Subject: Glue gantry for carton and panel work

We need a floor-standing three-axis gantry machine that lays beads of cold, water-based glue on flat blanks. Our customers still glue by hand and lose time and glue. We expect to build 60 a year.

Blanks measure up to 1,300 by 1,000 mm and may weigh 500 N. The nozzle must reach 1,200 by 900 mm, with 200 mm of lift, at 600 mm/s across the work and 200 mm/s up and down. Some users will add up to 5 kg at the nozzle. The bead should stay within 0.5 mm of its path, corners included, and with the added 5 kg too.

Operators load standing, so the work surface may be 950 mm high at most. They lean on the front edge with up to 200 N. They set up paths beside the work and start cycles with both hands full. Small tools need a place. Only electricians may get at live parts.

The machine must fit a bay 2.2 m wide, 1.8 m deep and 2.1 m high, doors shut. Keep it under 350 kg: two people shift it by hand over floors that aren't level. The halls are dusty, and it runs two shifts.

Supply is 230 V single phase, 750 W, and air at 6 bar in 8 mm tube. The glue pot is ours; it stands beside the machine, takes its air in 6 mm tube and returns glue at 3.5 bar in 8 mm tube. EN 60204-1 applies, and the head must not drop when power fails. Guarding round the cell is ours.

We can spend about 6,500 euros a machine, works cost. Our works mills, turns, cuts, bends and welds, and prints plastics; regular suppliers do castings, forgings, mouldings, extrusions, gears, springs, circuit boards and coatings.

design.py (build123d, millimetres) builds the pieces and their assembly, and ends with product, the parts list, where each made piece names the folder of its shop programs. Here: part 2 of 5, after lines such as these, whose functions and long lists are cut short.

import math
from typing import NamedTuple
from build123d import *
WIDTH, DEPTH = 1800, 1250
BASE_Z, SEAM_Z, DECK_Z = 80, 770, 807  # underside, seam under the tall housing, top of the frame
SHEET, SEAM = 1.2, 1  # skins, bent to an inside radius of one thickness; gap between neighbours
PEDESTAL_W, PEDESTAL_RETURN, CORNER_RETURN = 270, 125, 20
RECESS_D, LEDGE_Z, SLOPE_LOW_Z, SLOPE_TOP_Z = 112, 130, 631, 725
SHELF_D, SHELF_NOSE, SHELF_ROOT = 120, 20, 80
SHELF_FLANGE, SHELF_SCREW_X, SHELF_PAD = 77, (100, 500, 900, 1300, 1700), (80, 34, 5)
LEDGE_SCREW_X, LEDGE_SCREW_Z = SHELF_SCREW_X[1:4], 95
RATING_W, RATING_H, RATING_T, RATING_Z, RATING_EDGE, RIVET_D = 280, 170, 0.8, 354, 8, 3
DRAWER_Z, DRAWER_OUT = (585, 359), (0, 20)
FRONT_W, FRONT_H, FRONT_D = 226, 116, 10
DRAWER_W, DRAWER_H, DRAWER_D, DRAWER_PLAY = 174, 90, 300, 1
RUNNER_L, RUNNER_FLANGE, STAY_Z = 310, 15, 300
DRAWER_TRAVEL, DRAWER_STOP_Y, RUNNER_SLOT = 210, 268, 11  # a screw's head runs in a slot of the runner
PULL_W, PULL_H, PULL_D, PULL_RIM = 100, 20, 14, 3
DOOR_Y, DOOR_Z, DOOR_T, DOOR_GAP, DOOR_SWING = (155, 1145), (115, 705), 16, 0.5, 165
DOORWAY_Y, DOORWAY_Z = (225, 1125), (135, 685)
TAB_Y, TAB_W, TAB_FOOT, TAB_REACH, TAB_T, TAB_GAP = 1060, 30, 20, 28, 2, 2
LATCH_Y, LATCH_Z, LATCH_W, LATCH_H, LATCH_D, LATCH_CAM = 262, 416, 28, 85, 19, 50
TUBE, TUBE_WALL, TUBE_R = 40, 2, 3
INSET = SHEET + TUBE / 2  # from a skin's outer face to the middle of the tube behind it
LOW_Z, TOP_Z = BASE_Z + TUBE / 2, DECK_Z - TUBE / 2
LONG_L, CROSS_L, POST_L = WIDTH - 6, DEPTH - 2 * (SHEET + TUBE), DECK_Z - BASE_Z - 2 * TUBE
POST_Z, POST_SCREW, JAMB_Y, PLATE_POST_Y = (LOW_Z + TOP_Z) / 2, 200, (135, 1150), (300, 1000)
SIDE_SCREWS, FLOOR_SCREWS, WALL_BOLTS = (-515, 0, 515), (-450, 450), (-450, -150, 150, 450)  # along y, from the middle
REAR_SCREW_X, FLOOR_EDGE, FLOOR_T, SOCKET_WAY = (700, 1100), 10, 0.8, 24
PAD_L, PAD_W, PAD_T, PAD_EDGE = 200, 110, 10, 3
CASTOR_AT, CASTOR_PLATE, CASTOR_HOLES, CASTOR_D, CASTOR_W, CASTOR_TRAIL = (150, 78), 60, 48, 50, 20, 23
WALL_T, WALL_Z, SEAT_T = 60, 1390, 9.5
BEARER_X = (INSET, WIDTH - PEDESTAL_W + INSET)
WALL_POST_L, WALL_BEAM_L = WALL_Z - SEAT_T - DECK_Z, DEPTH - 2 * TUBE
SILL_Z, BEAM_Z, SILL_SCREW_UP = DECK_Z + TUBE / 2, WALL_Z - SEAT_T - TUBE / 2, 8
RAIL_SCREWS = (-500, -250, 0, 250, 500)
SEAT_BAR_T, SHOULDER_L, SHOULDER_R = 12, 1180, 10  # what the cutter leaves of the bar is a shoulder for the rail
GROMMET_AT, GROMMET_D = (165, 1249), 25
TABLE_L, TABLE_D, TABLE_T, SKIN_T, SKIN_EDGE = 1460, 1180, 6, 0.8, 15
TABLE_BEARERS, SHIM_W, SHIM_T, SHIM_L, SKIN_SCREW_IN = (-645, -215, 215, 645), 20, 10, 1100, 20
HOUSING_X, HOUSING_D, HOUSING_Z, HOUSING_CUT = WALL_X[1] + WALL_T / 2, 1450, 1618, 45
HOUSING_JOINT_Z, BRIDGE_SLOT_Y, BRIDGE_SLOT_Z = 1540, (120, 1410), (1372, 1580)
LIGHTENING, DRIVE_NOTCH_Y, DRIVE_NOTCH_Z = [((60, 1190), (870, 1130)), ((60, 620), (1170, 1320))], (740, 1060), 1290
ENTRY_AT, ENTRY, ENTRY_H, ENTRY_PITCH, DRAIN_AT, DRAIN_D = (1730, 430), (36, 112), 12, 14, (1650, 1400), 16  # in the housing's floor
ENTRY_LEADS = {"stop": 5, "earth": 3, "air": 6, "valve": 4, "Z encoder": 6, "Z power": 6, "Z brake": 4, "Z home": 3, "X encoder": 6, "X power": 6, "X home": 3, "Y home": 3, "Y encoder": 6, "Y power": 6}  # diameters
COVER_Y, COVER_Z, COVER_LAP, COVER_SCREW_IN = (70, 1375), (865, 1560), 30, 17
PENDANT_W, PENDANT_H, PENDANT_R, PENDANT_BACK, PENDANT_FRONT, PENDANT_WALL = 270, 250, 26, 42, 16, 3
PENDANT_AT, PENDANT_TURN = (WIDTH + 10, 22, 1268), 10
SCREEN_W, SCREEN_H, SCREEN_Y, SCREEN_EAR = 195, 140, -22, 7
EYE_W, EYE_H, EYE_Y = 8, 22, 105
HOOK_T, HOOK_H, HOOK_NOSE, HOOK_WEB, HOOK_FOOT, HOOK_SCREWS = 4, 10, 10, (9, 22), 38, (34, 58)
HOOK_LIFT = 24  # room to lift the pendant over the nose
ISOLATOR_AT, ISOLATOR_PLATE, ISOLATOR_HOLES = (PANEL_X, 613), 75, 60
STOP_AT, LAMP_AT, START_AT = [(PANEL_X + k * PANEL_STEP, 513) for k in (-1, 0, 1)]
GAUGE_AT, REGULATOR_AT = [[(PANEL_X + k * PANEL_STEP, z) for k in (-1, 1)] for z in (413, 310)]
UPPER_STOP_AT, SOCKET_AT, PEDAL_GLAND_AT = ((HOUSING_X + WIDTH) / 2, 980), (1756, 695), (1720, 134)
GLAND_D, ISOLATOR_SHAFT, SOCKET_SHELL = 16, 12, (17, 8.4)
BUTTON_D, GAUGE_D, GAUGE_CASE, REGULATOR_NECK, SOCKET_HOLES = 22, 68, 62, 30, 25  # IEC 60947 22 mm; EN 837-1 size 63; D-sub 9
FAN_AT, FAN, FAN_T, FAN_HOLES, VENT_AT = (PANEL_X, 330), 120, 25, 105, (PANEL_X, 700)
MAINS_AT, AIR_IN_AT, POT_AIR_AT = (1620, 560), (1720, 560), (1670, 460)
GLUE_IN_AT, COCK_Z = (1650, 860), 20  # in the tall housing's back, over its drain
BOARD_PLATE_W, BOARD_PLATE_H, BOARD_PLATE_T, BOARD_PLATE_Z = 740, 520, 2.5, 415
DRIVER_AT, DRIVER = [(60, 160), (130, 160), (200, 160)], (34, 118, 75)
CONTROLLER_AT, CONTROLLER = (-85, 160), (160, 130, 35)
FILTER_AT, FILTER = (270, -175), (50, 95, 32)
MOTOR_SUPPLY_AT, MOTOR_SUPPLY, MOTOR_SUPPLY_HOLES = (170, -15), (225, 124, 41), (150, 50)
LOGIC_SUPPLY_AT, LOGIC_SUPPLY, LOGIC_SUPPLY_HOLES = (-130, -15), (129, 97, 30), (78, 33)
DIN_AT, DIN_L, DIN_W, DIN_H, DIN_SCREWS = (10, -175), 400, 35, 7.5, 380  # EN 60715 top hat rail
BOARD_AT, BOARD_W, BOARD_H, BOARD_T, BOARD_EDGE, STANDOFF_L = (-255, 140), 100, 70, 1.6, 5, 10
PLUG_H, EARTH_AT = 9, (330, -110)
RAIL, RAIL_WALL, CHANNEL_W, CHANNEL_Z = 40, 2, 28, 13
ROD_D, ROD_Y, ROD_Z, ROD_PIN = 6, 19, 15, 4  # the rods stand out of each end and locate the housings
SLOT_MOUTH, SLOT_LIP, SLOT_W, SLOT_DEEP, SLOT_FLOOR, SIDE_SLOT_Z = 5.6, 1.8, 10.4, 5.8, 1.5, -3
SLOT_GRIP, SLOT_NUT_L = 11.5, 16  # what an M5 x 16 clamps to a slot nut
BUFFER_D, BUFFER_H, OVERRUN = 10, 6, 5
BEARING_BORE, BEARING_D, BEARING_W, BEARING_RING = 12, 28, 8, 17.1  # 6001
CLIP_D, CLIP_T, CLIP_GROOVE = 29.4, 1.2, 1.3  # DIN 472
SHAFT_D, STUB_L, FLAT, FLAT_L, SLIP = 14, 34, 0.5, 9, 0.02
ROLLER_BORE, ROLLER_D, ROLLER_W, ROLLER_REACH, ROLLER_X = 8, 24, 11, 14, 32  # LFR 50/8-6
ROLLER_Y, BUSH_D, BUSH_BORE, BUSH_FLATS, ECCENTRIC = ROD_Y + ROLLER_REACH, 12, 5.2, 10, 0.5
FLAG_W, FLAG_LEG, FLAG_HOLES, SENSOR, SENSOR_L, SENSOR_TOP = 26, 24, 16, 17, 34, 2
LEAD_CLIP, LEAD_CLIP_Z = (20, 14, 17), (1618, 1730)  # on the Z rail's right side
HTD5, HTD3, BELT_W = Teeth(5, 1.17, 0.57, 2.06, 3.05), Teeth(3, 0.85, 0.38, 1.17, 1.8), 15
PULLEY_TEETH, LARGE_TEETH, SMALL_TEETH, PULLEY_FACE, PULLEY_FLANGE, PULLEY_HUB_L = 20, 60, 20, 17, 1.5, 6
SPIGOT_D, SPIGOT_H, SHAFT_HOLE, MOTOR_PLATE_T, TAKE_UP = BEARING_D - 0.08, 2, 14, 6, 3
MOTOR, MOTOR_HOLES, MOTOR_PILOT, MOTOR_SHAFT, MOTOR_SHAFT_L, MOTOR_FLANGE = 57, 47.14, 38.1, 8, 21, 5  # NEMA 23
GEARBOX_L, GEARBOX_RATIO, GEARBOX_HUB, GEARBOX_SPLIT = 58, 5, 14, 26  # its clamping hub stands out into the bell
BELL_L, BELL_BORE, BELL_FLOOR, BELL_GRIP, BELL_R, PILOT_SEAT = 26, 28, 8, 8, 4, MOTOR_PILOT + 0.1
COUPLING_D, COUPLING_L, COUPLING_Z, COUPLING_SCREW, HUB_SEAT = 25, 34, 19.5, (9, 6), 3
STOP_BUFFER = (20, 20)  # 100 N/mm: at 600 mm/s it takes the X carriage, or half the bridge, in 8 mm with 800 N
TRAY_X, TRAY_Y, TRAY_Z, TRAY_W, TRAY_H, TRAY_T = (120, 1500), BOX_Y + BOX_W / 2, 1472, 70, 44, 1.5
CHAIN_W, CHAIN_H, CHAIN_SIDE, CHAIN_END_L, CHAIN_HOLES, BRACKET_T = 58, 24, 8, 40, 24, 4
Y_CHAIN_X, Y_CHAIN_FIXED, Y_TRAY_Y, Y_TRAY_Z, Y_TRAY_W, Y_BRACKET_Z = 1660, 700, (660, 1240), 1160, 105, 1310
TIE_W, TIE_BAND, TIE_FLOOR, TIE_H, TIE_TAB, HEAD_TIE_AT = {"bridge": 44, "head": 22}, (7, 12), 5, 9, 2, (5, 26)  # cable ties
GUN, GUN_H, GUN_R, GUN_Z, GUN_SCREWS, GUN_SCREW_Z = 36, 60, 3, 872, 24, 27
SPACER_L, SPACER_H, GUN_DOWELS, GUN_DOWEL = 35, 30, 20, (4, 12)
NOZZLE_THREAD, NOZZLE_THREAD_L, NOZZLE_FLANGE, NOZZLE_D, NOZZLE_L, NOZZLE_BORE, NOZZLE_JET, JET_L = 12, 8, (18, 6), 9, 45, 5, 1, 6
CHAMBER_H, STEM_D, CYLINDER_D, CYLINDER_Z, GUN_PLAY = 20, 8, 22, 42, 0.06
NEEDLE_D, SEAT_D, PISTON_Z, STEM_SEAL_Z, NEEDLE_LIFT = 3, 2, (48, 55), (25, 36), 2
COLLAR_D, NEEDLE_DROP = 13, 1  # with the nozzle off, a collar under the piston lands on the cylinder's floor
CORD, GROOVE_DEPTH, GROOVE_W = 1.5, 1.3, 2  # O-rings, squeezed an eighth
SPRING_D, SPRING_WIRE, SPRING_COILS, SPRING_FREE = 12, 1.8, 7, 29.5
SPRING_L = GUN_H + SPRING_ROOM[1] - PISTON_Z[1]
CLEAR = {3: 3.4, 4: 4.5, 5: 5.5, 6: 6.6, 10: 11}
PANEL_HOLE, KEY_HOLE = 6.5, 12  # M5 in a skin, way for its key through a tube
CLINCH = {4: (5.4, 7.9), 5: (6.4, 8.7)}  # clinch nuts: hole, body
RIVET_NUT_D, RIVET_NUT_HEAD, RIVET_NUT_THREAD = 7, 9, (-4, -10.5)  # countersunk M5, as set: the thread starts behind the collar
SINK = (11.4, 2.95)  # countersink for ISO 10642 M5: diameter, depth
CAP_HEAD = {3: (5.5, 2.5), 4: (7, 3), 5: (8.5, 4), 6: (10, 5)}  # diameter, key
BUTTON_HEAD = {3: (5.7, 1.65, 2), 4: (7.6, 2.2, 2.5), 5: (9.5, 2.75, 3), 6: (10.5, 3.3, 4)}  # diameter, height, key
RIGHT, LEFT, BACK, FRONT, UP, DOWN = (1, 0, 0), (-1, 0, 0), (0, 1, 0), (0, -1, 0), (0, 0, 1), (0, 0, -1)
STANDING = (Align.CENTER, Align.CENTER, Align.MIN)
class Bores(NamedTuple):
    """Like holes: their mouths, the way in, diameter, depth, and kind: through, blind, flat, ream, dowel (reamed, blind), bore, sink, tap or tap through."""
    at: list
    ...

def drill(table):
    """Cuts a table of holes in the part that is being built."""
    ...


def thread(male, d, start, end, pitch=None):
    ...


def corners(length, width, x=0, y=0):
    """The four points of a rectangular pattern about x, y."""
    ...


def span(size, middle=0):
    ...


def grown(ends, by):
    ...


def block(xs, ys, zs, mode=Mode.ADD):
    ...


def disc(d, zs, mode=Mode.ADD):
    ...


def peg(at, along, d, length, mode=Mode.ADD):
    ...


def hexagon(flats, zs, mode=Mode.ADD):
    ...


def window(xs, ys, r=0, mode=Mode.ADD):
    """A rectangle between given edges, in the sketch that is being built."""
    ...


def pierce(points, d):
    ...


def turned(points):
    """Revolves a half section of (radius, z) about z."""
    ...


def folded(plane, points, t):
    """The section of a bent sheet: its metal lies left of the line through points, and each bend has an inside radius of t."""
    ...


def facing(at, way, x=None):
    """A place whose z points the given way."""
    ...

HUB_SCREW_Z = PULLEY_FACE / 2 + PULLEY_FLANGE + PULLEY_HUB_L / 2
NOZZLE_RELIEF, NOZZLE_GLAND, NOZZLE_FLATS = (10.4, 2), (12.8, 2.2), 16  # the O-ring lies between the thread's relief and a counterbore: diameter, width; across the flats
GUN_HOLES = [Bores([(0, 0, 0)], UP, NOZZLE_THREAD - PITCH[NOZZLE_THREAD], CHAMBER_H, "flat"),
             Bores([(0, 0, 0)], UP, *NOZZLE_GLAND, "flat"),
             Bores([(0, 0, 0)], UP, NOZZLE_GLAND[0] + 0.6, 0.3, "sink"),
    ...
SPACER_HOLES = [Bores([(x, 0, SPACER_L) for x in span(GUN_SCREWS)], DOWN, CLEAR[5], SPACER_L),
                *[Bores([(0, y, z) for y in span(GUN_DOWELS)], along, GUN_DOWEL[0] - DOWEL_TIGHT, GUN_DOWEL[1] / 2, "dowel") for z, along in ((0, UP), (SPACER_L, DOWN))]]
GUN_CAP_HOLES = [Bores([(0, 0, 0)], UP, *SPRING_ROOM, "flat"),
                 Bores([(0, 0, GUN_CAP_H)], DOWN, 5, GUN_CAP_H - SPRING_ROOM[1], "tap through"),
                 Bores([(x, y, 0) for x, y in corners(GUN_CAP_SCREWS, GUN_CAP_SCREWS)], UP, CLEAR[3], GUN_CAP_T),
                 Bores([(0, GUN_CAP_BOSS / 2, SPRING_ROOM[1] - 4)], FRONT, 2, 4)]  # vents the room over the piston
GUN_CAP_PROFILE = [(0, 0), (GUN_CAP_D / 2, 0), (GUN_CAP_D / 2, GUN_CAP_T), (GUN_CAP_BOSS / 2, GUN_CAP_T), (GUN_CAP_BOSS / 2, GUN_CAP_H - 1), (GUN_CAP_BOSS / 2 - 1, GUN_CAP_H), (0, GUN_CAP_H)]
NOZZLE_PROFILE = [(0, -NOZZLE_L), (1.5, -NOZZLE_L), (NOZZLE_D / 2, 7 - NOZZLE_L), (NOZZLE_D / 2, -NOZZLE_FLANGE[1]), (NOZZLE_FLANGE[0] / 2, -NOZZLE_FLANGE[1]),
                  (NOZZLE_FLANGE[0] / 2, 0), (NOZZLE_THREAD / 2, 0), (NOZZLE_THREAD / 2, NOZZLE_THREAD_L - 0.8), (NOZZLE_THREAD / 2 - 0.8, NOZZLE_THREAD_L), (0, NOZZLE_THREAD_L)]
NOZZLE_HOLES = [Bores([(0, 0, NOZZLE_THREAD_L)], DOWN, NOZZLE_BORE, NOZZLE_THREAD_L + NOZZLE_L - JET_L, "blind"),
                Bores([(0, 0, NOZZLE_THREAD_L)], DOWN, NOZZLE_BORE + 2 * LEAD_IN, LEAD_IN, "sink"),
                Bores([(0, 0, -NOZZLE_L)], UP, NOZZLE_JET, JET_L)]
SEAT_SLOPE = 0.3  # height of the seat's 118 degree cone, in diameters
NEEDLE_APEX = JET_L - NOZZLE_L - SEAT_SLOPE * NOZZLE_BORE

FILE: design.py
NEEDLE_PROFILE = [(0, NEEDLE_APEX + SEAT_SLOPE * NOZZLE_JET), *[(d / 2, NEEDLE_APEX + SEAT_SLOPE * d) for d in (NOZZLE_JET, SEAT_D)], (NEEDLE_D / 2, NEEDLE_APEX + NEEDLE_D), (NEEDLE_D / 2, CHAMBER_H - 3),
                  ((STEM_D - GUN_PLAY) / 2, CHAMBER_H), ((STEM_D - GUN_PLAY) / 2, CYLINDER_Z + NEEDLE_DROP), (COLLAR_D / 2, CYLINDER_Z + NEEDLE_DROP), (COLLAR_D / 2, PISTON_Z[0]),
                  (CYLINDER_D / 2 - GUN_PLAY, PISTON_Z[0]), (CYLINDER_D / 2 - GUN_PLAY, PISTON_Z[1]), (0, PISTON_Z[1])]
NEEDLE_GROOVES = [*[(z, STEM_D - 2 * GROOVE_DEPTH) for z in STEM_SEAL_Z], (sum(PISTON_Z) / 2, CYLINDER_D - 2 * GROOVE_DEPTH)]  # middle, root diameter


def make_gun_body():
    with BuildPart() as part:
        with BuildSketch():
            RectangleRounded(GUN, GUN, GUN_R)
        extrude(amount=GUN_H)
        drill(GUN_HOLES)
    return part.part


def make_gun_spacer():
    with BuildPart() as part:
        with BuildSketch():
            RectangleRounded(GUN, SPACER_H, GUN_R)
        extrude(amount=SPACER_L)
        drill(SPACER_HOLES)
    return part.part


def make_gun_cap():
    with BuildPart() as part:
        turned(GUN_CAP_PROFILE)
        drill(GUN_CAP_HOLES)
    return part.part


def make_nozzle():
    with BuildPart() as part:
        turned(NOZZLE_PROFILE)
        with BuildSketch():
            Circle(NOZZLE_THREAD / 2)
            Circle(NOZZLE_RELIEF[0] / 2, mode=Mode.SUBTRACT)
        extrude(amount=NOZZLE_RELIEF[1], mode=Mode.SUBTRACT)
        with PolarLocations(0, 2):
            block(span(NOZZLE_FLANGE[0]), (NOZZLE_FLATS / 2, NOZZLE_FLATS), (-NOZZLE_L, 0), Mode.SUBTRACT)
        drill(NOZZLE_HOLES)
        with Locations(facing((0, 0, JET_L - NOZZLE_L), DOWN)):  # the needle's seat, just over the jet
            Cone(NOZZLE_BORE / 2, 0, SEAT_SLOPE * NOZZLE_BORE, align=STANDING, mode=Mode.SUBTRACT)
    return part.part


def make_needle():
    """Needle, stem and air piston in one, hardened and ground; its cone is lapped into the nozzle's seat."""
    with BuildPart() as part:
        turned(NEEDLE_PROFILE)
        for z, root in NEEDLE_GROOVES:
            with BuildSketch(Plane.XY.offset(z)):
                Circle(CYLINDER_D)
                Circle(root / 2, mode=Mode.SUBTRACT)
            extrude(amount=GROOVE_W / 2, both=True, mode=Mode.SUBTRACT)
    return part.part


def make_needle_spring():
    with BuildPart() as part:
        disc(SPRING_D, (0, SPRING_L))
        disc(SPRING_D - 2 * SPRING_WIRE, (0, SPRING_L), Mode.SUBTRACT)
    return part.part


# Base frame and walls: tubes lie along x

def nut_seats(points, along):
    """For countersunk M5 rivet nuts."""
    return [Bores(points, along, RIVET_NUT_D, TUBE_WALL), Bores(points, along, RIVET_NUT_HEAD, (RIVET_NUT_HEAD - RIVET_NUT_D) / 2, "sink")]


def wall_bolts(y, s):
    """Bolt holes in the upper (s = 1) or lower wall, and ways for the socket in the other."""
    return [Bores([(x, y, k * HALF) for x in WALL_BOLTS], (0, 0, -k), d, TUBE_WALL) for k, d in ((s, CLEAR[10]), (-s, SOCKET_WAY))]


HALF = TUBE / 2
TUBES = {  # width, length, holes
    "low rail": (TUBE, LONG_L, [*nut_seats([(x - WIDTH / 2, -HALF, LEDGE_SCREW_Z - LOW_Z) for x in LEDGE_SCREW_X], BACK),
                                Bores([(x, 0, -HALF) for x in span(WIDTH - 2 * INSET)], UP, 20, TUBE_WALL)]),
    "top rail": (TUBE, LONG_L, [*nut_seats([(x - WIDTH / 2, -HALF, 0) for x in REAR_SCREW_X], BACK),
                                Bores([(x - WIDTH / 2, -HALF, 0) for x in SHELF_SCREW_X], BACK, PANEL_HOLE, TUBE_WALL),
                                Bores([(x - WIDTH / 2, HALF, 0) for x in SHELF_SCREW_X], FRONT, KEY_HOLE, TUBE_WALL)]),
    "floor bearer": (TUBE, CROSS_L, [*nut_seats([(x, 0, HALF) for x in FLOOR_SCREWS], DOWN), *nut_seats([(x, HALF, 0) for x in SIDE_SCREWS], FRONT)]),
    "wall bearer": (TUBE, CROSS_L, [*wall_bolts(0, 1), *nut_seats([(x, HALF, 0) for x in SIDE_SCREWS], FRONT)]),
    "table bearer": (TUBE, CROSS_L, [*nut_seats([(x, 0, HALF) for x in SIDE_SCREWS], DOWN)]),
    "post": (TUBE, POST_L, [*nut_seats([(x, 0, HALF) for x in span(2 * POST_SCREW)], DOWN)]),
    "wall post": (WALL_T, WALL_POST_L, []),
    "wall sill": (WALL_T, WALL_BEAM_L, [*wall_bolts(WALL_T / 2 - INSET, -1), *[b for s in (-1, 1) for b in nut_seats([(x, s * WALL_T / 2, SILL_SCREW_UP) for x in SIDE_SCREWS], (0, -s, 0))]]),
    "wall beam": (WALL_T, WALL_BEAM_L, [Bores([(x, 0, HALF) for x in RAIL_SCREWS], DOWN, PANEL_HOLE, TUBE_WALL), Bores([(x, 0, -HALF) for x in RAIL_SCREWS], UP, KEY_HOLE, TUBE_WALL),
                                        *[b for s in (-1, 1) for b in nut_seats([(x, s * WALL_T / 2, 0) for x in SIDE_SCREWS], (0, -s, 0))]])}
SEAT_HOLES = [Bores([(x, 0, SEAT_T) for x in RAIL_SCREWS], DOWN, PANEL_HOLE, SEAT_T)]
SHIM_HOLES = [Bores([(x, 0, SHIM_T) for x in SIDE_SCREWS], DOWN, PANEL_HOLE, SHIM_T)]
PAD_HOLES = [Bores([(INSET, INSET, PAD_T / 2)], DOWN, 16, PAD_T, "tap through"),
             Bores([(x, y, PAD_T / 2) for x, y in corners(CASTOR_HOLES, CASTOR_HOLES, *CASTOR_AT)], DOWN, 6, PAD_T, "tap through")]


def tube(width, length, holes):
    with BuildPart() as part:
        with BuildSketch(Plane.YZ):
            RectangleRounded(width, TUBE, TUBE_R)
            RectangleRounded(width - 2 * TUBE_WALL, TUBE - 2 * TUBE_WALL, TUBE_R - TUBE_WALL, mode=Mode.SUBTRACT)
        extrude(amount=length / 2, both=True)
        drill(holes)
    return part.part


def make_low_rail():
    return tube(*TUBES["low rail"])


def make_top_rail():
    return tube(*TUBES["top rail"])


def make_floor_bearer():
    return tube(*TUBES["floor bearer"])


def make_wall_bearer():
    return tube(*TUBES["wall bearer"])


def make_table_bearer():
    return tube(*TUBES["table bearer"])


def make_post():
    return tube(*TUBES["post"])


def make_wall_post():
    return tube(*TUBES["wall post"])


def make_wall_sill():
    return tube(*TUBES["wall sill"])


def make_wall_beam():
    return tube(*TUBES["wall beam"])


def make_rail_seat():
    """The rail is pushed against its shoulder. The left wall is set parallel by running the bridge along before its bolts are tightened."""
    with BuildPart() as part:
        block(span(DEPTH), span(WALL_T), (0, SEAT_T))
        block(span(SHOULDER_L), (RAIL / 2, WALL_T / 2), (SEAT_T, SEAT_BAR_T))
        for x in span(SHOULDER_L):  # the cutter's run-out
            peg((x, 0, SEAT_T + SHOULDER_R), BACK, 2 * SHOULDER_R, WALL_T, Mode.SUBTRACT)
        drill(SEAT_HOLES)
    return part.part


def make_corner_pad():
    """The origin is the cabinet's corner; turned over, it fits the other hand."""
    with BuildPart() as part:
        with BuildSketch():
            window((PAD_EDGE, PAD_L), (PAD_EDGE, PAD_W + PAD_EDGE), 5)
        extrude(amount=PAD_T / 2, both=True)
        drill(PAD_HOLES)
    return part.part


# Skins: a flat panel lies in xy, with the heights and distances that it has on the machine

SIDE_SCREW_Y = [DEPTH / 2 + y for y in SIDE_SCREWS]
FLOOR_BEARER_X = (BEARER_X[0], sum(BEARER_X) / 2, BEARER_X[1], WIDTH - INSET)
REAR_POST_X = (*BEARER_X, WIDTH - INSET)
FLOOR_HOLES = [(x, DEPTH / 2 + y) for x in FLOOR_BEARER_X[:2] + FLOOR_BEARER_X[3:] for y in FLOOR_SCREWS]
LEFT_HOLES = [(y, z) for y in SIDE_SCREW_Y for z in (LOW_Z, TOP_Z)]
WALL_HOLES = [(y, z) for y in SIDE_SCREW_Y for z in (SILL_Z + SILL_SCREW_UP, BEAM_Z)]
REAR_HOLES = [(x, z) for x in REAR_POST_X for z in span(2 * POST_SCREW, POST_Z)] + [(x, LEDGE_SCREW_Z) for x in LEDGE_SCREW_X] + [(x, TOP_Z) for x in REAR_SCREW_X]
COVER_HOLES = [(y, z) for y in grown(COVER_Y, -COVER_SCREW_IN) for z in grown(COVER_Z, -COVER_SCREW_IN)]
RATING_HOLES = corners(RATING_W - 2 * RATING_EDGE, RATING_H - 2 * RATING_EDGE)
RECESS_W = WIDTH - 2 * (PEDESTAL_W + SEAM)
FLOOR_Z = BASE_Z + TUBE
SHELF_PAD_HOLES = [Bores([(0, 0, SHELF_PAD[2])], DOWN, 5, SHELF_PAD[2], "tap through")]
SHELF_OUTLINE = [(0, 0), (-SHELF_D, 0), (-SHELF_D, -SHELF_NOSE), (0, -SHELF_ROOT)]
SOFFIT_W, SOFFIT_SLOPE = math.hypot(SHELF_D, SHELF_ROOT - SHELF_NOSE) - 2 * SHEET, math.degrees(math.atan2(SHELF_ROOT - SHELF_NOSE, SHELF_D))


def make_floor_panel():
    with BuildPart() as part:
        with BuildSketch():
            window((FLOOR_EDGE, WIDTH - FLOOR_EDGE), span(CROSS_L - 12, DEPTH / 2), 3)
            for ys in ((0, JAMB_Y[0] + HALF + 6), (JAMB_Y[1] - HALF - 6, DEPTH)):
                window((WIDTH - INSET - TUBE, WIDTH + TUBE), ys, 3, Mode.SUBTRACT)
            for y in PLATE_POST_Y:  # it slides in from the left, past two posts
                window((BEARER_X[1] - HALF - 6, WIDTH + TUBE), span(TUBE + 12, y), 3, Mode.SUBTRACT)
            pierce(FLOOR_HOLES, PANEL_HOLE)
        extrude(amount=FLOOR_T)
    return part.part


def make_left_panel():
    with BuildPart() as part:
        with BuildSketch():
            window((CORNER_RETURN + 1, DEPTH), (BASE_Z, DECK_Z - SEAM), 1)
            pierce(LEFT_HOLES, PANEL_HOLE)
        extrude(amount=SHEET)
    return part.part


def make_rear_panel():
    with BuildPart() as part:
        with BuildSketch():
            window((SHEET + SEAM, WIDTH - SHEET - SEAM), (BASE_Z, DECK_Z - SEAM), 1)
            window((HOUSING_X - 1, WIDTH + 10), (SEAM_Z - 1, WALL_Z), 2, Mode.SUBTRACT)
            pierce(REAR_HOLES, PANEL_HOLE)
            pierce([MAINS_AT, AIR_IN_AT, POT_AIR_AT], GLAND_D + 0.4)
            pierce(corners(FAN_HOLES, FAN_HOLES, *FAN_AT), CLEAR[4])
            with Locations(FAN_AT, VENT_AT), GridLocations(46, 8, 2, 12):
                SlotOverall(42, 4.5, mode=Mode.SUBTRACT)
        extrude(amount=SHEET)
    return part.part


def make_wall_panel():
    with BuildPart() as part:
        with BuildSketch():
            window((TUBE, DEPTH - TUBE), (DECK_Z + 2, WALL_Z - 2), 2)
            pierce(WALL_HOLES, PANEL_HOLE)
            pierce([GROMMET_AT], GROMMET_D)
        extrude(amount=SHEET)
    return part.part


def clear_of_rails(xs):
    """Cuts a pedestal's inner return away where the long rails and the floor pass."""
    for zs in ((0, FLOOR_Z + 2 * SHEET), (DECK_Z - TUBE - 1, WALL_Z)):
        block(xs, (-1, DEPTH / 2), zs, Mode.SUBTRACT)


def make_left_pedestal():
    with BuildPart() as part:
        extrude(folded(Plane.XY.offset(BASE_Z), [(0, CORNER_RETURN), (0, 0), (PEDESTAL_W, 0), (PEDESTAL_W, PEDESTAL_RETURN)], SHEET), DECK_Z - SEAM - BASE_Z, dir=UP)
        clear_of_rails(span(5 * SHEET, PEDESTAL_W))
        with BuildSketch(Plane.XZ):
            for z in DRAWER_Z:
                window(span(DRAWER_W + 2 * DRAWER_PLAY, PEDESTAL_W / 2), span(DRAWER_H + 2 * DRAWER_PLAY, z), 1)
        extrude(amount=-SHEET, mode=Mode.SUBTRACT)
        drill([Bores([(SHELF_SCREW_X[0], 0, TOP_Z)], BACK, PANEL_HOLE, SHEET)])
    return part.part


def make_right_pedestal():
    inner = WIDTH - PEDESTAL_W
    with BuildPart() as part:
        extrude(folded(Plane.XY.offset(BASE_Z), [(inner, PEDESTAL_RETURN), (inner, 0), (WIDTH, 0), (WIDTH, DEPTH)], SHEET), SEAM_Z - 1 - BASE_Z, dir=UP)
        clear_of_rails(span(5 * SHEET, inner))
        with BuildSketch(Plane.XZ):
            for points, d in (([STOP_AT, LAMP_AT, START_AT], BUTTON_D + 0.3), (GAUGE_AT, GAUGE_CASE + 1.5), (REGULATOR_AT, REGULATOR_NECK + 0.5), ([PEDAL_GLAND_AT], GLAND_D + 0.4),
                              ([ISOLATOR_AT], ISOLATOR_SHAFT), (corners(ISOLATOR_HOLES, ISOLATOR_HOLES, *ISOLATOR_AT), CLEAR[4]), ([(x, SOCKET_AT[1]) for x in span(SOCKET_HOLES, SOCKET_AT[0])], CLEAR[3])):
                with Locations(*points):
                    Circle(d / 2)
            with Locations(SOCKET_AT):
                RectangleRounded(SOCKET_SHELL[0] + 1, SOCKET_SHELL[1] + 1, 2)
        extrude(amount=-SHEET, mode=Mode.SUBTRACT)
        with BuildSketch(Plane.YZ.offset(WIDTH)):
            window(DOORWAY_Y, DOORWAY_Z, 5)
        extrude(amount=-SHEET, mode=Mode.SUBTRACT)
    return part.part


def make_front_panel():
    with BuildPart() as part:
        extrude(folded(Plane.YZ, [(0, DECK_Z - SEAM), (0, SLOPE_TOP_Z), (RECESS_D, SLOPE_LOW_Z), (RECESS_D, LEDGE_Z)], SHEET), RECESS_W / 2, both=True)
        drill([Bores([(x - WIDTH / 2, 0, TOP_Z) for x in LEDGE_SCREW_X], BACK, PANEL_HOLE, SHEET),
               Bores([(x, RECESS_D, RATING_Z + z) for x, z in RATING_HOLES], BACK, RIVET_D + 0.2, SHEET)])
    return part.part


def make_ledge():
    with BuildPart() as part:
        extrude(folded(Plane.YZ, [(PEDESTAL_RETURN, LEDGE_Z), (0, LEDGE_Z), (0, BASE_Z)], SHEET), RECESS_W / 2, both=True)
        drill([Bores([(x - WIDTH / 2, 0, LEDGE_SCREW_Z) for x in LEDGE_SCREW_X], BACK, PANEL_HOLE, SHEET)])
    return part.part


def make_rating_plate():
    with BuildPart() as part:
        with BuildSketch():
            RectangleRounded(RATING_W, RATING_H, 4)
            pierce(RATING_HOLES, RIVET_D + 0.2)
        extrude(amount=RATING_T)
    return part.part


def make_shelf():
    with BuildPart() as part:
        extrude(folded(Plane.YZ, [(0, -SHELF_FLANGE), *SHELF_OUTLINE[:3]], SHEET), WIDTH / 2 - SHEET, both=True)
        drill([Bores([(x - WIDTH / 2, 0, -HALF) for x in SHELF_SCREW_X], FRONT, PANEL_HOLE, SHEET)])
    return part.part


def make_shelf_pad():
    with BuildPart() as part:
        with BuildSketch():
            RectangleRounded(*SHELF_PAD[:2], 3)
        extrude(amount=SHELF_PAD[2])
        drill(SHELF_PAD_HOLES)
    return part.part


def make_shelf_soffit():
    with BuildPart() as part:
        block(span(WIDTH - 2 * SHEET), (0, SOFFIT_W), (0, SHEET))
    return part.part


def make_shelf_end():
    with BuildPart() as part:
        with BuildSketch() as outline:
            Polygon(*SHELF_OUTLINE, align=None)
            fillet(outline.vertices().group_by(Axis.Y)[-1], 2 * SHEET)
        extrude(amount=SHEET)
    return part.part


# Drawers and door

def make_drawer_runner():
    low, high = -DRAWER_H / 2 - SHEET, DRAWER_H / 2 + DRAWER_PLAY + SHEET
    with BuildPart() as part:
        extrude(folded(Plane.XZ, [(RUNNER_FLANGE, high), (-SHEET, high), (-SHEET, low), (RUNNER_FLANGE, low)], SHEET), RUNNER_L / 2, both=True)
        with BuildSketch(Plane.YZ):
            SlotOverall(RUNNER_L - 2 * (DRAWER_STOP_Y - FRONT_D - DRAWER_TRAVEL) + CAP_HEAD[5][0], RUNNER_SLOT)
        extrude(amount=-SHEET, mode=Mode.SUBTRACT)
    return part.part


def make_runner_stay():
    with BuildPart() as part:
        with BuildSketch():
            window((FLOOR_EDGE, PEDESTAL_W - 3 * FLOOR_EDGE), (STAY_Z, DECK_Z - TUBE), 2)
        extrude(amount=SHEET)
    return part.part


def make_drawer():
    x, low, top = DRAWER_W / 2, -DRAWER_H / 2, DRAWER_H / 2
    with BuildPart() as part:
        extrude(folded(Plane.XZ, [(-x, top), (-x, low), (x, low), (x, top)], SHEET), DRAWER_D - 3 * SHEET, dir=BACK)
        extrude(folded(Plane.YZ, [(0, low), (DRAWER_D, low), (DRAWER_D, top - 2)], SHEET), x - 3 * SHEET, both=True)
        drill([Bores([(-x, DRAWER_STOP_Y, 0)], RIGHT, CLINCH[5][0], SHEET)])
    return part.part


def pan(width, height, depth):
    """A sheet with four edges folded back; its outer face is z = 0."""
    for plane, across, along in ((Plane.XZ, width, height), (Plane.YZ, height, width)):
        extrude(folded(plane, [(across / 2, -depth), (across / 2, 0), (-across / 2, 0), (-across / 2, -depth)], SHEET), along / 2 - 2.5 * SHEET, both=True)


def make_drawer_front():
    with BuildPart() as part:
        pan(FRONT_W, FRONT_H, FRONT_D)
        with BuildSketch():
            RectangleRounded(PULL_W + 0.2, PULL_H + 0.2, 2)
        extrude(amount=-SHEET, mode=Mode.SUBTRACT)
    return part.part


DOOR_W, DOOR_H = DOOR_Y[1] - DOOR_Y[0], DOOR_Z[1] - DOOR_Z[0]


def make_door():
    with BuildPart() as part:
        pan(DOOR_W, DOOR_H, DOOR_T)
        drill([Bores([(LATCH_Y - sum(DOOR_Y) / 2, LATCH_Z - sum(DOOR_Z) / 2, 0)], DOWN, LATCH_D + 0.3, SHEET)])
    return part.part


def make_door_tab():
    """Reaches under the doorway's top edge, so the door lifts off its pins only when it is open."""
    with BuildPart() as part:
        extrude(folded(Plane.YZ, [(0, -TAB_REACH), (0, 0), (-TAB_FOOT, 0)], TAB_T), TAB_W / 2, both=True)
    return part.part


# Table

TABLE_SCREWS = [(x, y) for x in TABLE_BEARERS for y in SIDE_SCREWS]
SKIN_SCREWS = corners(TABLE_L - 2 * SKIN_SCREW_IN, TABLE_D - 2 * SKIN_SCREW_IN)
TABLE_HOLES = [Bores([(x, y, TABLE_T) for x, y in TABLE_SCREWS], DOWN, CLEAR[5], TABLE_T), Bores([(x, y, TABLE_T) for x, y in TABLE_SCREWS], DOWN, *SINK, "sink"),
               Bores([(x, y, TABLE_T) for x, y in SKIN_SCREWS], DOWN, 5, TABLE_T, "tap through")]


def make_table_shim():
    with BuildPart() as part:
        block(span(SHIM_L), span(SHIM_W), (0, SHIM_T))
        drill(SHIM_HOLES)
    return part.part


def make_table_plate():
    with BuildPart() as part:
        with BuildSketch():
            RectangleRounded(TABLE_L, TABLE_D - 5, 3)
        extrude(amount=TABLE_T)
        drill(TABLE_HOLES)
    return part.part


def make_table_skin():
    y = TABLE_D / 2
    with BuildPart() as part:
        extrude(folded(Plane.YZ, [(y, -SKIN_EDGE), (y, 0), (-y, 0), (-y, -SKIN_EDGE)], SKIN_T), TABLE_L / 2, both=True)
        drill([Bores([(*p, 0) for p in SKIN_SCREWS], DOWN, PANEL_HOLE, SKIN_T)])
    return part.part


# Tall housing

HOUSING_LINE = [(HOUSING_D, HOUSING_Z - HOUSING_CUT), (HOUSING_D - HOUSING_CUT, HOUSING_Z), (HOUSING_CUT, HOUSING_Z), (0, HOUSING_Z - HOUSING_CUT), (0, SEAM_Z)]
HOUSING_W = WIDTH - HOUSING_X - 2 * SHEET
HOOK_AT = (WIDTH, PENDANT_AT[1] + (PENDANT_AT[0] - WIDTH) * math.tan(math.radians(PENDANT_TURN)) - HOOK_T / 2, PENDANT_AT[2] + EYE_Y + EYE_H / 2)
HOOK_HOLES = [(HOOK_FOOT - 10, z) for z in HOOK_SCREWS]
CLINCH_HOLES = COVER_HOLES + [(HOOK_AT[1] + y, HOOK_AT[2] + z) for y, z in HOOK_HOLES]
INNER_SIDE_HOLES, HOUSING_FLOOR_HOLES = WALL_HOLES[1::2], [(WIDTH - INSET, y) for y in SIDE_SCREW_Y]  # all reached through the cover's window
ENTRY_HOLES = {name: ((k % 2 - 0.5) * ENTRY_PITCH, (k // 2 - 3) * ENTRY_PITCH) for k, name in enumerate(ENTRY_LEADS)}


def housing_outline():
    with BuildSketch() as outline:
        Polygon(*HOUSING_LINE, (HOUSING_D, SEAM_Z), align=None)
        fillet(outline.vertices().sort_by_distance(HOUSING_LINE[-1])[1:], 2 * SHEET)
    return outline.sketch


def make_housing_wrap():
    with BuildPart() as part:
        extrude(folded(Plane.YZ, [(HOUSING_D, HOUSING_JOINT_Z), *HOUSING_LINE], SHEET), HOUSING_W / 2, both=True)
        drill([Bores([(0, 0, UPPER_STOP_AT[1])], BACK, BUTTON_D + 0.3, SHEET), Bores([(SHELF_SCREW_X[-1] - UPPER_STOP_AT[0], 0, TOP_Z)], BACK, PANEL_HOLE, SHEET)])
    return part.part


def make_housing_back():
    with BuildPart() as part:
        with BuildSketch():
            window(span(HOUSING_W, UPPER_STOP_AT[0]), (SEAM_Z, HOUSING_JOINT_Z))
            pierce([GLUE_IN_AT], GLAND_D + 0.4)
        extrude(amount=SHEET)
    return part.part


def make_housing_floor():
    """Welded in all round, it roofs the electrics; a leak of glue runs out behind the cabinet."""
    with BuildPart() as part:
        with BuildSketch():
            window(span(HOUSING_W, UPPER_STOP_AT[0]), (SHEET, HOUSING_D - SHEET))
            window(span(ENTRY[0], ENTRY_AT[0]), span(ENTRY[1], ENTRY_AT[1]), 2, Mode.SUBTRACT)
            pierce(HOUSING_FLOOR_HOLES, PANEL_HOLE)
            pierce([DRAIN_AT], DRAIN_D)
        extrude(amount=FLOOR_T)
    return part.part


def make_housing_side():
    with BuildPart() as part:
        with BuildSketch():
            add(housing_outline())
            window(grown(COVER_Y, -COVER_LAP), grown(COVER_Z, -COVER_LAP), 10, Mode.SUBTRACT)
            pierce(CLINCH_HOLES, CLINCH[5][0])
        extrude(amount=SHEET)
    return part.part


def make_housing_inner_side():
    with BuildPart() as part:
        with BuildSketch():
            add(housing_outline())
            window((-10, DEPTH + 1), (0, DECK_Z), 1, Mode.SUBTRACT)
            for ys, zs in ((BRIDGE_SLOT_Y, BRIDGE_SLOT_Z), (DRIVE_NOTCH_Y, (DRIVE_NOTCH_Z, WALL_Z)), *LIGHTENING):
                window(ys, zs, 10, Mode.SUBTRACT)
            pierce(INNER_SIDE_HOLES, PANEL_HOLE)
        extrude(amount=SHEET)
    return part.part


def make_housing_cover():
    with BuildPart() as part:
        with BuildSketch():
            window(COVER_Y, COVER_Z, 3)
            pierce(COVER_HOLES, PANEL_HOLE)
        extrude(amount=SHEET)
    return part.part


def make_y_tray():
    with BuildPart() as part:
        extrude(folded(Plane.XZ, [(0, TRAY_H), (0, 0), (Y_TRAY_W, 0), (Y_TRAY_W, TRAY_H)], TRAY_T), Y_TRAY_Y[1] - Y_TRAY_Y[0], dir=BACK)
        drill([Bores([(x, Y_CHAIN_FIXED - Y_TRAY_Y[0], 0) for x in span(CHAIN_HOLES, Y_CHAIN_X - HOUSING_X - SHEET)], UP, CLEAR[4], TRAY_T)])
    return part.part


# Pendant: x across, y up, z out of its face, from its back

PENDANT_T = PENDANT_BACK + PENDANT_FRONT
PENDANT_SCREWS = corners(PENDANT_W - 32, PENDANT_H - 32)
SCREEN_SCREWS = corners(SCREEN_W + 2 * SCREEN_EAR, SCREEN_H - 40, y=SCREEN_Y)

INSERT_D, INSERT_L, BOSS_D, SHELL_GRIP, CORD_AT = 4, 6, 12, 4, (55, -PENDANT_H / 2, 24)


def make_pendant_hook():
    turn = math.radians(PENDANT_TURN)
    nose = PENDANT_AT[0] - WIDTH + PENDANT_T + 1
    with BuildPart() as part:
        line = [(0, HOOK_FOOT), (0, 0), (nose + HOOK_H, -(nose + HOOK_H) * math.tan(turn))]
        extrude(folded(Plane.XY.offset(-HOOK_H), line, HOOK_T), HOOK_SCREWS[1] + 2 * HOOK_H, dir=UP)
        with BuildSketch(Plane.XZ.rotated((0, 0, -PENDANT_TURN))):
            window((HOOK_WEB[0], nose), (0, HOOK_LIFT), 0.8)
            window((HOOK_WEB[1], 2 * nose), (HOOK_NOSE, PENDANT_H))
        extrude(amount=2 * HOOK_T, both=True, mode=Mode.SUBTRACT)
        drill([Bores([(0, y, z) for y, z in HOOK_HOLES], RIGHT, CLEAR[5], HOOK_T)])
    return part.part


def pendant_shell(zs):
    """The part of the hollow case that lies between two depths, with its screw bosses and the eye for the hook."""
    with BuildPart() as part:
        for inset, mode in ((0, Mode.ADD), (PENDANT_WALL, Mode.SUBTRACT)):
            with BuildSketch(Plane.XY.offset(inset)) as outline:
                RectangleRounded(PENDANT_W - 2 * inset, PENDANT_H - 2 * inset, PENDANT_R - inset)
            body = extrude(amount=PENDANT_T - 2 * inset, mode=Mode.PRIVATE)
            add(body.fillet(7 - inset, body.edges().filter_by(Plane.XY)), mode=mode)
        with BuildSketch(Plane.XY.offset(1)):
            with Locations(*PENDANT_SCREWS):
                Circle(BOSS_D / 2)
            window(span(EYE_W + 2 * PENDANT_WALL), span(EYE_H + 2 * PENDANT_WALL, EYE_Y), 3)
        extrude(amount=PENDANT_T - 2)
        with BuildSketch():
            window(span(EYE_W), span(EYE_H, EYE_Y), 2)
        extrude(amount=PENDANT_T, mode=Mode.SUBTRACT)
        block(span(2 * PENDANT_W), span(2 * PENDANT_H), zs, Mode.INTERSECT)
    return part.part


def make_pendant_back():
    with BuildPart() as part:
        add(pendant_shell((-1, PENDANT_BACK)))
        drill([Bores([(x, y, 0) for x, y in PENDANT_SCREWS], UP, 7.5, PENDANT_BACK - SHELL_GRIP), Bores([(x, y, 0) for x, y in PENDANT_SCREWS], UP, 3.8, PENDANT_BACK),
               Bores([CORD_AT], BACK, GLAND_D + 0.5, PENDANT_WALL)])
        for x, y in corners(PENDANT_W, 144, y=-6):  # strap grooves
            block(span(2.4, x), span(6, y), (14, PENDANT_BACK - 4), Mode.SUBTRACT)
    return part.part


def make_pendant_front():
    top = SCREEN_Y + SCREEN_H / 2
    with BuildPart() as part:
        add(pendant_shell((PENDANT_BACK, PENDANT_T + 1)))
        with Locations(*SCREEN_SCREWS):
            disc(BOSS_D - 2, (PENDANT_BACK, PENDANT_T - 1))
        drill([Bores([(x, y, PENDANT_BACK) for x, y in PENDANT_SCREWS + SCREEN_SCREWS], UP, INSERT_D, INSERT_L + 4)])
        with BuildSketch(Plane.XY.offset(PENDANT_T)):
            window(span(SCREEN_W + 1), span(SCREEN_H + 1, SCREEN_Y), 4)
        extrude(amount=-PENDANT_WALL, mode=Mode.SUBTRACT)
        with BuildSketch(Plane.XY.offset(PENDANT_T)):  # sunk fields round the screen, for a label, and at the upper corners
            window(span(SCREEN_W + 26), span(SCREEN_H + 32, SCREEN_Y), 8)
            window(span(130), (top + 22, top + 42), 3)
            for x in span(SCREEN_W + 14):
                window(span(12, x), (top + 26, top + 52), 5)
        extrude(amount=-1.2, mode=Mode.SUBTRACT)
    return part.part


# Electrical plate and interface board

def ears(at, size):
    return [(at[0], y) for y in span(size[1] - 10, at[1])]


UNIT_SCREWS = [p for at in DRIVER_AT for p in ears(at, DRIVER)] + ears(CONTROLLER_AT, CONTROLLER) + ears(FILTER_AT, FILTER)
DIN_HOLES = [(x, DIN_AT[1]) for x in span(DIN_SCREWS, DIN_AT[0])]
BOARD_HOLES = corners(BOARD_W - 2 * BOARD_EDGE, BOARD_H - 2 * BOARD_EDGE)
STANDOFFS = [(BOARD_AT[0] + x, BOARD_AT[1] + y) for x, y in BOARD_HOLES]
BOARD_PLATE_SCREWS = corners(PLATE_POST_Y[1] - PLATE_POST_Y[0], 2 * POST_SCREW, y=POST_Z - BOARD_PLATE_Z)
BOARD_PLATE_HOLES = [Bores([(x, y, BOARD_PLATE_T) for x, y in UNIT_SCREWS + DIN_HOLES], DOWN, CLINCH[4][0], BOARD_PLATE_T),
                     Bores([(x, y, BOARD_PLATE_T) for x, y in STANDOFFS], DOWN, 4.2, BOARD_PLATE_T), Bores([(*EARTH_AT, BOARD_PLATE_T)], DOWN, 5, BOARD_PLATE_T)]


def make_electrical_plate():
    with BuildPart() as part:
        with BuildSketch():
            RectangleRounded(BOARD_PLATE_W, BOARD_PLATE_H, 5)
            pierce(BOARD_PLATE_SCREWS, PANEL_HOLE)
            pierce(corners(*MOTOR_SUPPLY_HOLES, *MOTOR_SUPPLY_AT), CLEAR[4])
            pierce(corners(*LOGIC_SUPPLY_HOLES, *LOGIC_SUPPLY_AT)[::3], CLEAR[3])
        extrude(amount=BOARD_PLATE_T)
        drill(BOARD_PLATE_HOLES)
    return part.part


def make_interface_board():
    with BuildPart() as part:
        with BuildSketch():
            Rectangle(BOARD_W, BOARD_H)
            pierce(BOARD_HOLES, 3.2)
        extrude(amount=BOARD_T)
    return part.part


# Bought: fasteners

def cap_screw(d, length):
    head, key = CAP_HEAD[d]
    with BuildPart() as part:
        turned([(0, -length), (0.38 * d, -length), (d / 2, 0.12 * d - length), (d / 2, 0), (head / 2, 0), (head / 2, 0.9 * d), (head / 2 - 0.1 * d, d), (0, d)])
        hexagon(key, (0.45 * d, d), Mode.SUBTRACT)
    return part.part


def button_screw(d, length, flange=0):
    head, high, key = BUTTON_HEAD[d]
    with BuildPart() as part:
        turned([(0, -length), (0.38 * d, -length), (d / 2, 0.12 * d - length), (d / 2, 0), (head / 2, 0), (0.46 * head, 0.4 * high), (0.65 * key, high), (0, high)])
        if flange:
            disc(flange, (0, 0.2 * d))
        hexagon(key, (0.4 * high, high), Mode.SUBTRACT)
    return part.part


def sunk_screw(d, length):
    with BuildPart() as part:
        turned([(0, -length), (0.4 * d, -length), (d / 2, 0.1 * d - length), (d / 2, -0.62 * d), (1.12 * d, 0), (0, 0)])
        hexagon(BUTTON_HEAD[d][2], (-0.44 * d, 0), Mode.SUBTRACT)
    return part.part


def set_screw(d, length):
    with BuildPart() as part:
        turned([(0, -length), (0.38 * d, -length), (d / 2, 0.12 * d - length), (d / 2, 0), (0, 0)])
        hexagon(d / 2, (-d / 2, 0), Mode.SUBTRACT)
    return part.part


def nut(d, flats, high, flange=0):
    with BuildPart() as part:
        hexagon(flats, (0, high))
        if flange:
            disc(flange, (0, high / 6))
        disc(d, (0, high), Mode.SUBTRACT)
    return part.part


def make_lock_nut():
    with BuildPart() as part:
        add(nut(4, 7, 3.2))
        turned([(2, 3.2), (3.3, 3.2), (2.8, 5), (2, 5)])
    return part.part


def rivet_nut(wall):
    """As set: the head is flush with the tube, the neck folded to a collar behind the wall."""
    r, head, (neck, end) = RIVET_NUT_D / 2, RIVET_NUT_HEAD / 2, RIVET_NUT_THREAD
    with BuildPart() as part:
        turned([(2.8, 0), (head, 0), (r, r - head), (r, -wall), (head, -wall), (head, neck), (r, neck), (r, end), (2.5, end), (2.5, neck), (2.8, neck)])
    return part.part


BOND_L, BOND_FLANGE, TAG_T = 12, 1, 0.8


def make_bond_stud():
    with BuildPart() as part:
        turned([(0, 0), (3.25, 0), (3.25, BOND_FLANGE), (2.5, BOND_FLANGE), (2.5, BOND_L - 0.5), (2, BOND_L), (0, BOND_L)])
    return part.part


def cable_tie(width):
    """A mount with its screw at the origin, and the tie round a flat bundle that runs along y."""
    with BuildPart() as part:
        with BuildSketch(Plane.XZ.offset(-TIE_BAND[1])):
            window(span(width + 2.6), grown((TIE_FLOOR, TIE_FLOOR + TIE_H), 1.3), 4.3)
            window(span(width), (TIE_FLOOR, TIE_FLOOR + TIE_H), 3, Mode.SUBTRACT)
        extrude(amount=TIE_BAND[1] - TIE_BAND[0])
        block(span(12), grown(TIE_BAND, 2), (0, TIE_FLOOR))
        block(span(12), (-6, TIE_BAND[0]), (0, TIE_TAB))
        disc(CLEAR[4], (0, TIE_TAB), Mode.SUBTRACT)
    return part.part


def make_lead_clip():
    """z = 0 is the rail's face; its foot grips the slot's lips."""
    length, w, h = LEAD_CLIP
    with BuildPart() as part:
        with BuildSketch(Plane.YZ):
            window(span(w), (0, h), 2)
            window(span(SLOT_MOUTH), (-SLOT_LIP, 0))
            window(span(SLOT_W - 1), (-2 * SLOT_LIP, -SLOT_LIP))
            pierce([(0, h / 2)], 7)
        extrude(amount=length / 2, both=True)
    return part.part


def dowel(d, length):
    with BuildPart() as part:
        disc(d, (0, length))
        chamfer(part.edges().filter_by(GeomType.CIRCLE), 0.1 * d)
    return part.part


def ring(bore, outside, zs):
    with BuildPart() as part:
        disc(outside, zs)
        disc(bore, zs, Mode.SUBTRACT)
    return part.part


def o_ring(middle, cord):
    with BuildPart() as part:
        Torus(middle / 2, cord / 2)
    return part.part


SLOT_NUT_Z = (1 - SLOT_DEEP, -0.3)


def make_slot_nut():
    """z = 0 is the rail's face."""
    with BuildPart() as part:
        block(span(SLOT_NUT_L), span(SLOT_W - 0.8), (SLOT_NUT_Z[0], -SLOT_LIP))
        block(span(SLOT_NUT_L), span(SLOT_MOUTH - 0.3), SLOT_NUT_Z)
        disc(5, SLOT_NUT_Z, Mode.SUBTRACT)
    return part.part


def make_circlip():
    with BuildPart() as part:
        with BuildSketch():
            Circle(CLIP_D / 2)
            Circle(CLIP_D / 2 - 2.9, mode=Mode.SUBTRACT)
            with Locations((-5, -11), (5, -11)):
                Circle(2.3)
                Circle(1, mode=Mode.SUBTRACT)
            window(span(5.6), (-CLIP_D, 0), mode=Mode.SUBTRACT)
        extrude(amount=CLIP_T)
    return part.part


STROKE_SCREW_L = 60


def make_stroke_screw():
    with BuildPart() as part:
        turned([(0, -STROKE_SCREW_L), (2.5, -STROKE_SCREW_L), (2.5, 0), (5, 0), (5, 19), (4, 20), (0, 20)])
    return part.part


# Bought: guides and drives

def guide_rod(rail_length):
    with BuildPart() as part:
        Cylinder(ROD_D / 2, rail_length + 2 * ROD_PIN, rotation=(0, 90, 0))
        chamfer(part.edges().filter_by(GeomType.CIRCLE), 0.5)
    return part.part


def make_roller():
    with BuildPart() as part:
        disc(ROLLER_D, span(ROLLER_W - 1))
        disc(BUSH_D + 1, span(ROLLER_W))
        Torus(ROLLER_REACH, ROD_D / 2 + 0.02, mode=Mode.SUBTRACT)
        disc(ROLLER_BORE, span(ROLLER_W), Mode.SUBTRACT)
    return part.part


def make_buffer():
    with BuildPart() as part:
        turned([(0, -8), (2, -8), (2, 0), (BUFFER_D / 2, 0), (BUFFER_D / 2 - 1, BUFFER_H), (0, BUFFER_H)])
    return part.part


def make_stop_buffer():
    with BuildPart() as part:
        disc(STOP_BUFFER[0], (0, STOP_BUFFER[1]))
        fillet(part.edges().sort_by(Axis.Z)[-1], 1)
        disc(6, (-10, 0))
    return part.part


def belt(form, first, second, centres):
    """A toothed belt round pulleys of first and second teeth, about z at x = 0 and x = centres."""
    r1, r2 = (n * form.pitch / (2 * math.pi) for n in (first, second))
    lean = math.asin((r1 - r2) / centres)
    wrap, run = r1 * (math.pi / 2 + lean), centres * math.cos(lean)
    half = wrap + run + r2 * (math.pi / 2 - lean)

    def point(s, out):  # s along the pitch line from the far side of the first pulley
        side, s = math.copysign(1, s), abs(s)
        if s < wrap:
            return -(r1 + out) * math.cos(s / r1), side * (r1 + out) * math.sin(s / r1)
        if s < wrap + run:
            return (r1 + out) * math.sin(lean) + (s - wrap) * math.cos(lean), side * ((r1 + out) * math.cos(lean) - (s - wrap) * math.sin(lean))
        return centres + (r2 + out) * math.cos((half - s) / r2), side * (r2 + out) * math.sin((half - s) / r2)

    count = round(half / form.pitch)
    tooth = [(-form.width / 2, 0), (-form.width / 5, form.height), (form.width / 5, form.height), (form.width / 2, 0)]
    inside = [point(k * half / count + s, -form.land - deep) for k in range(1 - count, count + 1) for s, deep in tooth]
    with BuildPart() as part:
        with BuildLine() as back:
            for side in (-1, 1):
                Line(point(side * wrap, form.back), point(side * (wrap + run), form.back))
            ThreePointArc(*[point(s, form.back) for s in (-wrap, 0, wrap)])
            ThreePointArc(*[point(s, form.back) for s in (wrap + run, half, -wrap - run)])
        extrude(Pos(0, 0, -BELT_W / 2) * Face(back.wire(), [Wire.make_polygon(inside)]), BELT_W, dir=UP)
    return part.part


PULLEYS = {"axis": (HTD5, PULLEY_TEETH, SHAFT_D, 23), "large": (HTD3, LARGE_TEETH, BEARING_BORE, 28), "small": (HTD3, SMALL_TEETH, MOTOR_SHAFT, 18)}  # teeth, bore, hub


def pulley(form, teeth, bore, hub):
    """The belt's middle is z = 0 and the hub lies below it. The large pulley has no flanges."""
    tips = teeth * form.pitch / (2 * math.pi) - form.land
    face = PULLEY_FACE / 2
    with BuildPart() as part:
        with BuildSketch(Plane.XY.offset(-face)):
            Circle(tips)
            with PolarLocations(tips, teeth):
                SlotOverall(2 * form.height + 0.2, form.width + 0.1, mode=Mode.SUBTRACT)
        extrude(amount=PULLEY_FACE)
        for s in (-1, 1) if teeth < LARGE_TEETH else ():
            disc(round(2 * tips + 5), (s * face, s * (face + PULLEY_FLANGE)))
        disc(hub, (-HUB_SCREW_Z - PULLEY_HUB_L / 2, -face))
        disc(bore, span(3 * PULLEY_FACE), Mode.SUBTRACT)
        for way in (RIGHT, BACK):
            peg((0, 0, -HUB_SCREW_Z), way, 4, hub, Mode.SUBTRACT)
    return part.part


def pulley_screws(form, teeth, bore, hub):
    """One bears on the shaft's flat, the other on its round."""
    with BuildPart() as part:
        peg((bore / 2 - FLAT, 0, -HUB_SCREW_Z), RIGHT, 4, 5)
        peg((0, bore / 2, -HUB_SCREW_Z), BACK, 4, 5)
    return part.part


def pulley_threads(male, form, teeth, bore, hub):
    return [thread(male, 4, Vector(way) * start - Vector(0, 0, HUB_SCREW_Z), Vector(way) * (start + 5 if male else hub / 2) - Vector(0, 0, HUB_SCREW_Z))
            for way, start in ((RIGHT, bore / 2 - FLAT * male), (BACK, bore / 2))]


def slit_hub(z, cut):
    """Slits a hub of the couplings' diameter at height z, cuts that end half free, and sinks the seat for its screw."""
    block(span(1), (0, COUPLING_D), span(2 * COUPLING_SCREW[1], z), Mode.SUBTRACT)
    block(span(COUPLING_D), (0, COUPLING_D), span(1, cut), Mode.SUBTRACT)
    peg((HUB_SEAT, COUPLING_SCREW[0], z), RIGHT, 6, COUPLING_D, Mode.SUBTRACT)


def slit_clamp(z, cut):
    slit_hub(z, cut)
    peg((-HUB_SEAT, COUPLING_SCREW[0], z), RIGHT, 3, 2 * HUB_SEAT)
    peg((HUB_SEAT, COUPLING_SCREW[0], z), RIGHT, 5, 3)


def hub_holes(z):
    return [Bores([(HUB_SEAT, COUPLING_SCREW[0], z)], LEFT, CLEAR[3], HUB_SEAT), Bores([(-0.5, COUPLING_SCREW[0], z)], LEFT, 3, 10, "tap through")]


def make_coupling():
    with BuildPart() as part:
        disc(COUPLING_D, (0, COUPLING_L))
        chamfer(part.edges().filter_by(GeomType.CIRCLE), 0.5)
        disc(BEARING_BORE, (0, COUPLING_L), Mode.SUBTRACT)
        slit_clamp(COUPLING_SCREW[1], 2 * COUPLING_SCREW[1])
        slit_clamp(COUPLING_L - COUPLING_SCREW[1], COUPLING_L - 2 * COUPLING_SCREW[1])
    return part.part


INPUT_END, CARRIER_D, CARRIER_Z = GEARBOX_L - SPIGOT_H - 1, 36, (14, GEARBOX_SPLIT + 7)
HUB_Z = (COUPLING_SCREW[1] - GEARBOX_HUB, INPUT_END - COUPLING_SCREW[1])  # screws of the output and the input hub


def make_gearbox_case():
    """The output's flange is z = 0; both flanges are NEMA 23."""
    with BuildPart() as part:
        with BuildSketch() as flange:
            Rectangle(MOTOR, MOTOR)
            chamfer(flange.vertices(), 3)
            pierce(corners(MOTOR_HOLES, MOTOR_HOLES), CLEAR[4])
        extrude(amount=GEARBOX_L)
        disc(MOTOR_PILOT, (-1.6, 0))
        for d, zs in ((COUPLING_D + 0.1, (-1.6, GEARBOX_L)), (CARRIER_D + 0.6, grown(CARRIER_Z, 0.1)), (BELL_BORE, (INPUT_END - GEARBOX_HUB, GEARBOX_L)), (PILOT_SEAT, (GEARBOX_L - SPIGOT_H, GEARBOX_L))):
            disc(d, zs, Mode.SUBTRACT)
        peg((0, COUPLING_SCREW[0], HUB_Z[1]), RIGHT, 5, MOTOR, Mode.SUBTRACT)
    return part.part


def make_gearbox_output():
    with BuildPart() as part:
        disc(COUPLING_D, (-GEARBOX_HUB, GEARBOX_SPLIT))
        disc(CARRIER_D, (CARRIER_Z[0], GEARBOX_SPLIT))
        disc(BEARING_BORE, (-GEARBOX_HUB, STUB_L - BELL_L + 1), Mode.SUBTRACT)
        slit_hub(HUB_Z[0], HUB_Z[0] + COUPLING_SCREW[1])
        drill(hub_holes(HUB_Z[0]))
    return part.part


def make_gearbox_input():
    with BuildPart() as part:
        disc(COUPLING_D, (GEARBOX_SPLIT + 0.1, INPUT_END))
        disc(CARRIER_D, (GEARBOX_SPLIT + 0.1, CARRIER_Z[1]))
        disc(MOTOR_SHAFT, (GEARBOX_L - MOTOR_SHAFT_L - 1, INPUT_END), Mode.SUBTRACT)
        slit_hub(HUB_Z[1], HUB_Z[1] - COUPLING_SCREW[1])
        drill(hub_holes(HUB_Z[1]))
    return part.part


MOTOR_LEADS = (10, 30, 42)  # encoder, power and brake leads, from the motor's rear


def motor(length, leads=2):
    """The flange is z = 0 with the body above it; the leads leave at -x."""
    with BuildPart() as part:
        with BuildSketch() as flange:
            Rectangle(MOTOR, MOTOR)
            chamfer(flange.vertices(), 3)
            pierce(corners(MOTOR_HOLES, MOTOR_HOLES), 5.1)
        extrude(amount=MOTOR_FLANGE)
        with BuildSketch(Plane.XY.offset(MOTOR_FLANGE)):
            Rectangle(MOTOR, MOTOR)
            with Locations(*corners(MOTOR, MOTOR)):
                RectangleRounded(19, 19, 4.5, mode=Mode.SUBTRACT)
        extrude(amount=length - MOTOR_FLANGE)
        with BuildSketch(Plane.XY.offset(length - 20)):  # seam of the encoder cover
            Rectangle(MOTOR, MOTOR)
            Rectangle(MOTOR - 1.5, MOTOR - 1.5, mode=Mode.SUBTRACT)
        extrude(amount=1, mode=Mode.SUBTRACT)
        for z in MOTOR_LEADS[:leads]:
            peg((-MOTOR / 2, 0, length - z), LEFT, 10, 5)
        disc(MOTOR_PILOT, (-1.6, 0))
        disc(MOTOR_SHAFT + 0.1, (-1.6, 50.1), Mode.SUBTRACT)
        disc(36.6, (9.9, 45.1), Mode.SUBTRACT)
    return part.part


def make_rotor():
    with BuildPart() as part:
        disc(MOTOR_SHAFT, (-MOTOR_SHAFT_L, 50))
        disc(36, (10, 45))
        block((MOTOR_SHAFT / 2 - FLAT, MOTOR_SHAFT), span(MOTOR_SHAFT), (-MOTOR_SHAFT_L, -3), Mode.SUBTRACT)
    return part.part


def make_home_sensor():
    """Its back is z = 0 with the screw at the origin; it senses toward +y."""
    with BuildPart() as part:
        block((-SENSOR_L / 4, 0.75 * SENSOR_L), (SENSOR_TOP - SIDE_SLOT_Z - SENSOR, SENSOR_TOP - SIDE_SLOT_Z), (0, SENSOR))
        block(span(SENSOR_L / 2), span(2 * SENSOR), (SLOT_GRIP, SENSOR), Mode.SUBTRACT)
        disc(CLEAR[5], (0, SENSOR), Mode.SUBTRACT)
    return part.part


def make_chain_end():
    """End link of a drag chain, which leaves toward -x."""
    with BuildPart() as part:
        with BuildSketch(Plane.XZ):
            window(span(CHAIN_END_L), (0, CHAIN_H + 4), 3)
        extrude(amount=CHAIN_W / 2, both=True)
        block(span(CHAIN_END_L), span(CHAIN_W - 2 * CHAIN_SIDE), (3, 2 * CHAIN_H), Mode.SUBTRACT)
        drill([Bores([(0, y, 0) for y in span(CHAIN_HOLES)], UP, CLEAR[4], 3)])
    return part.part
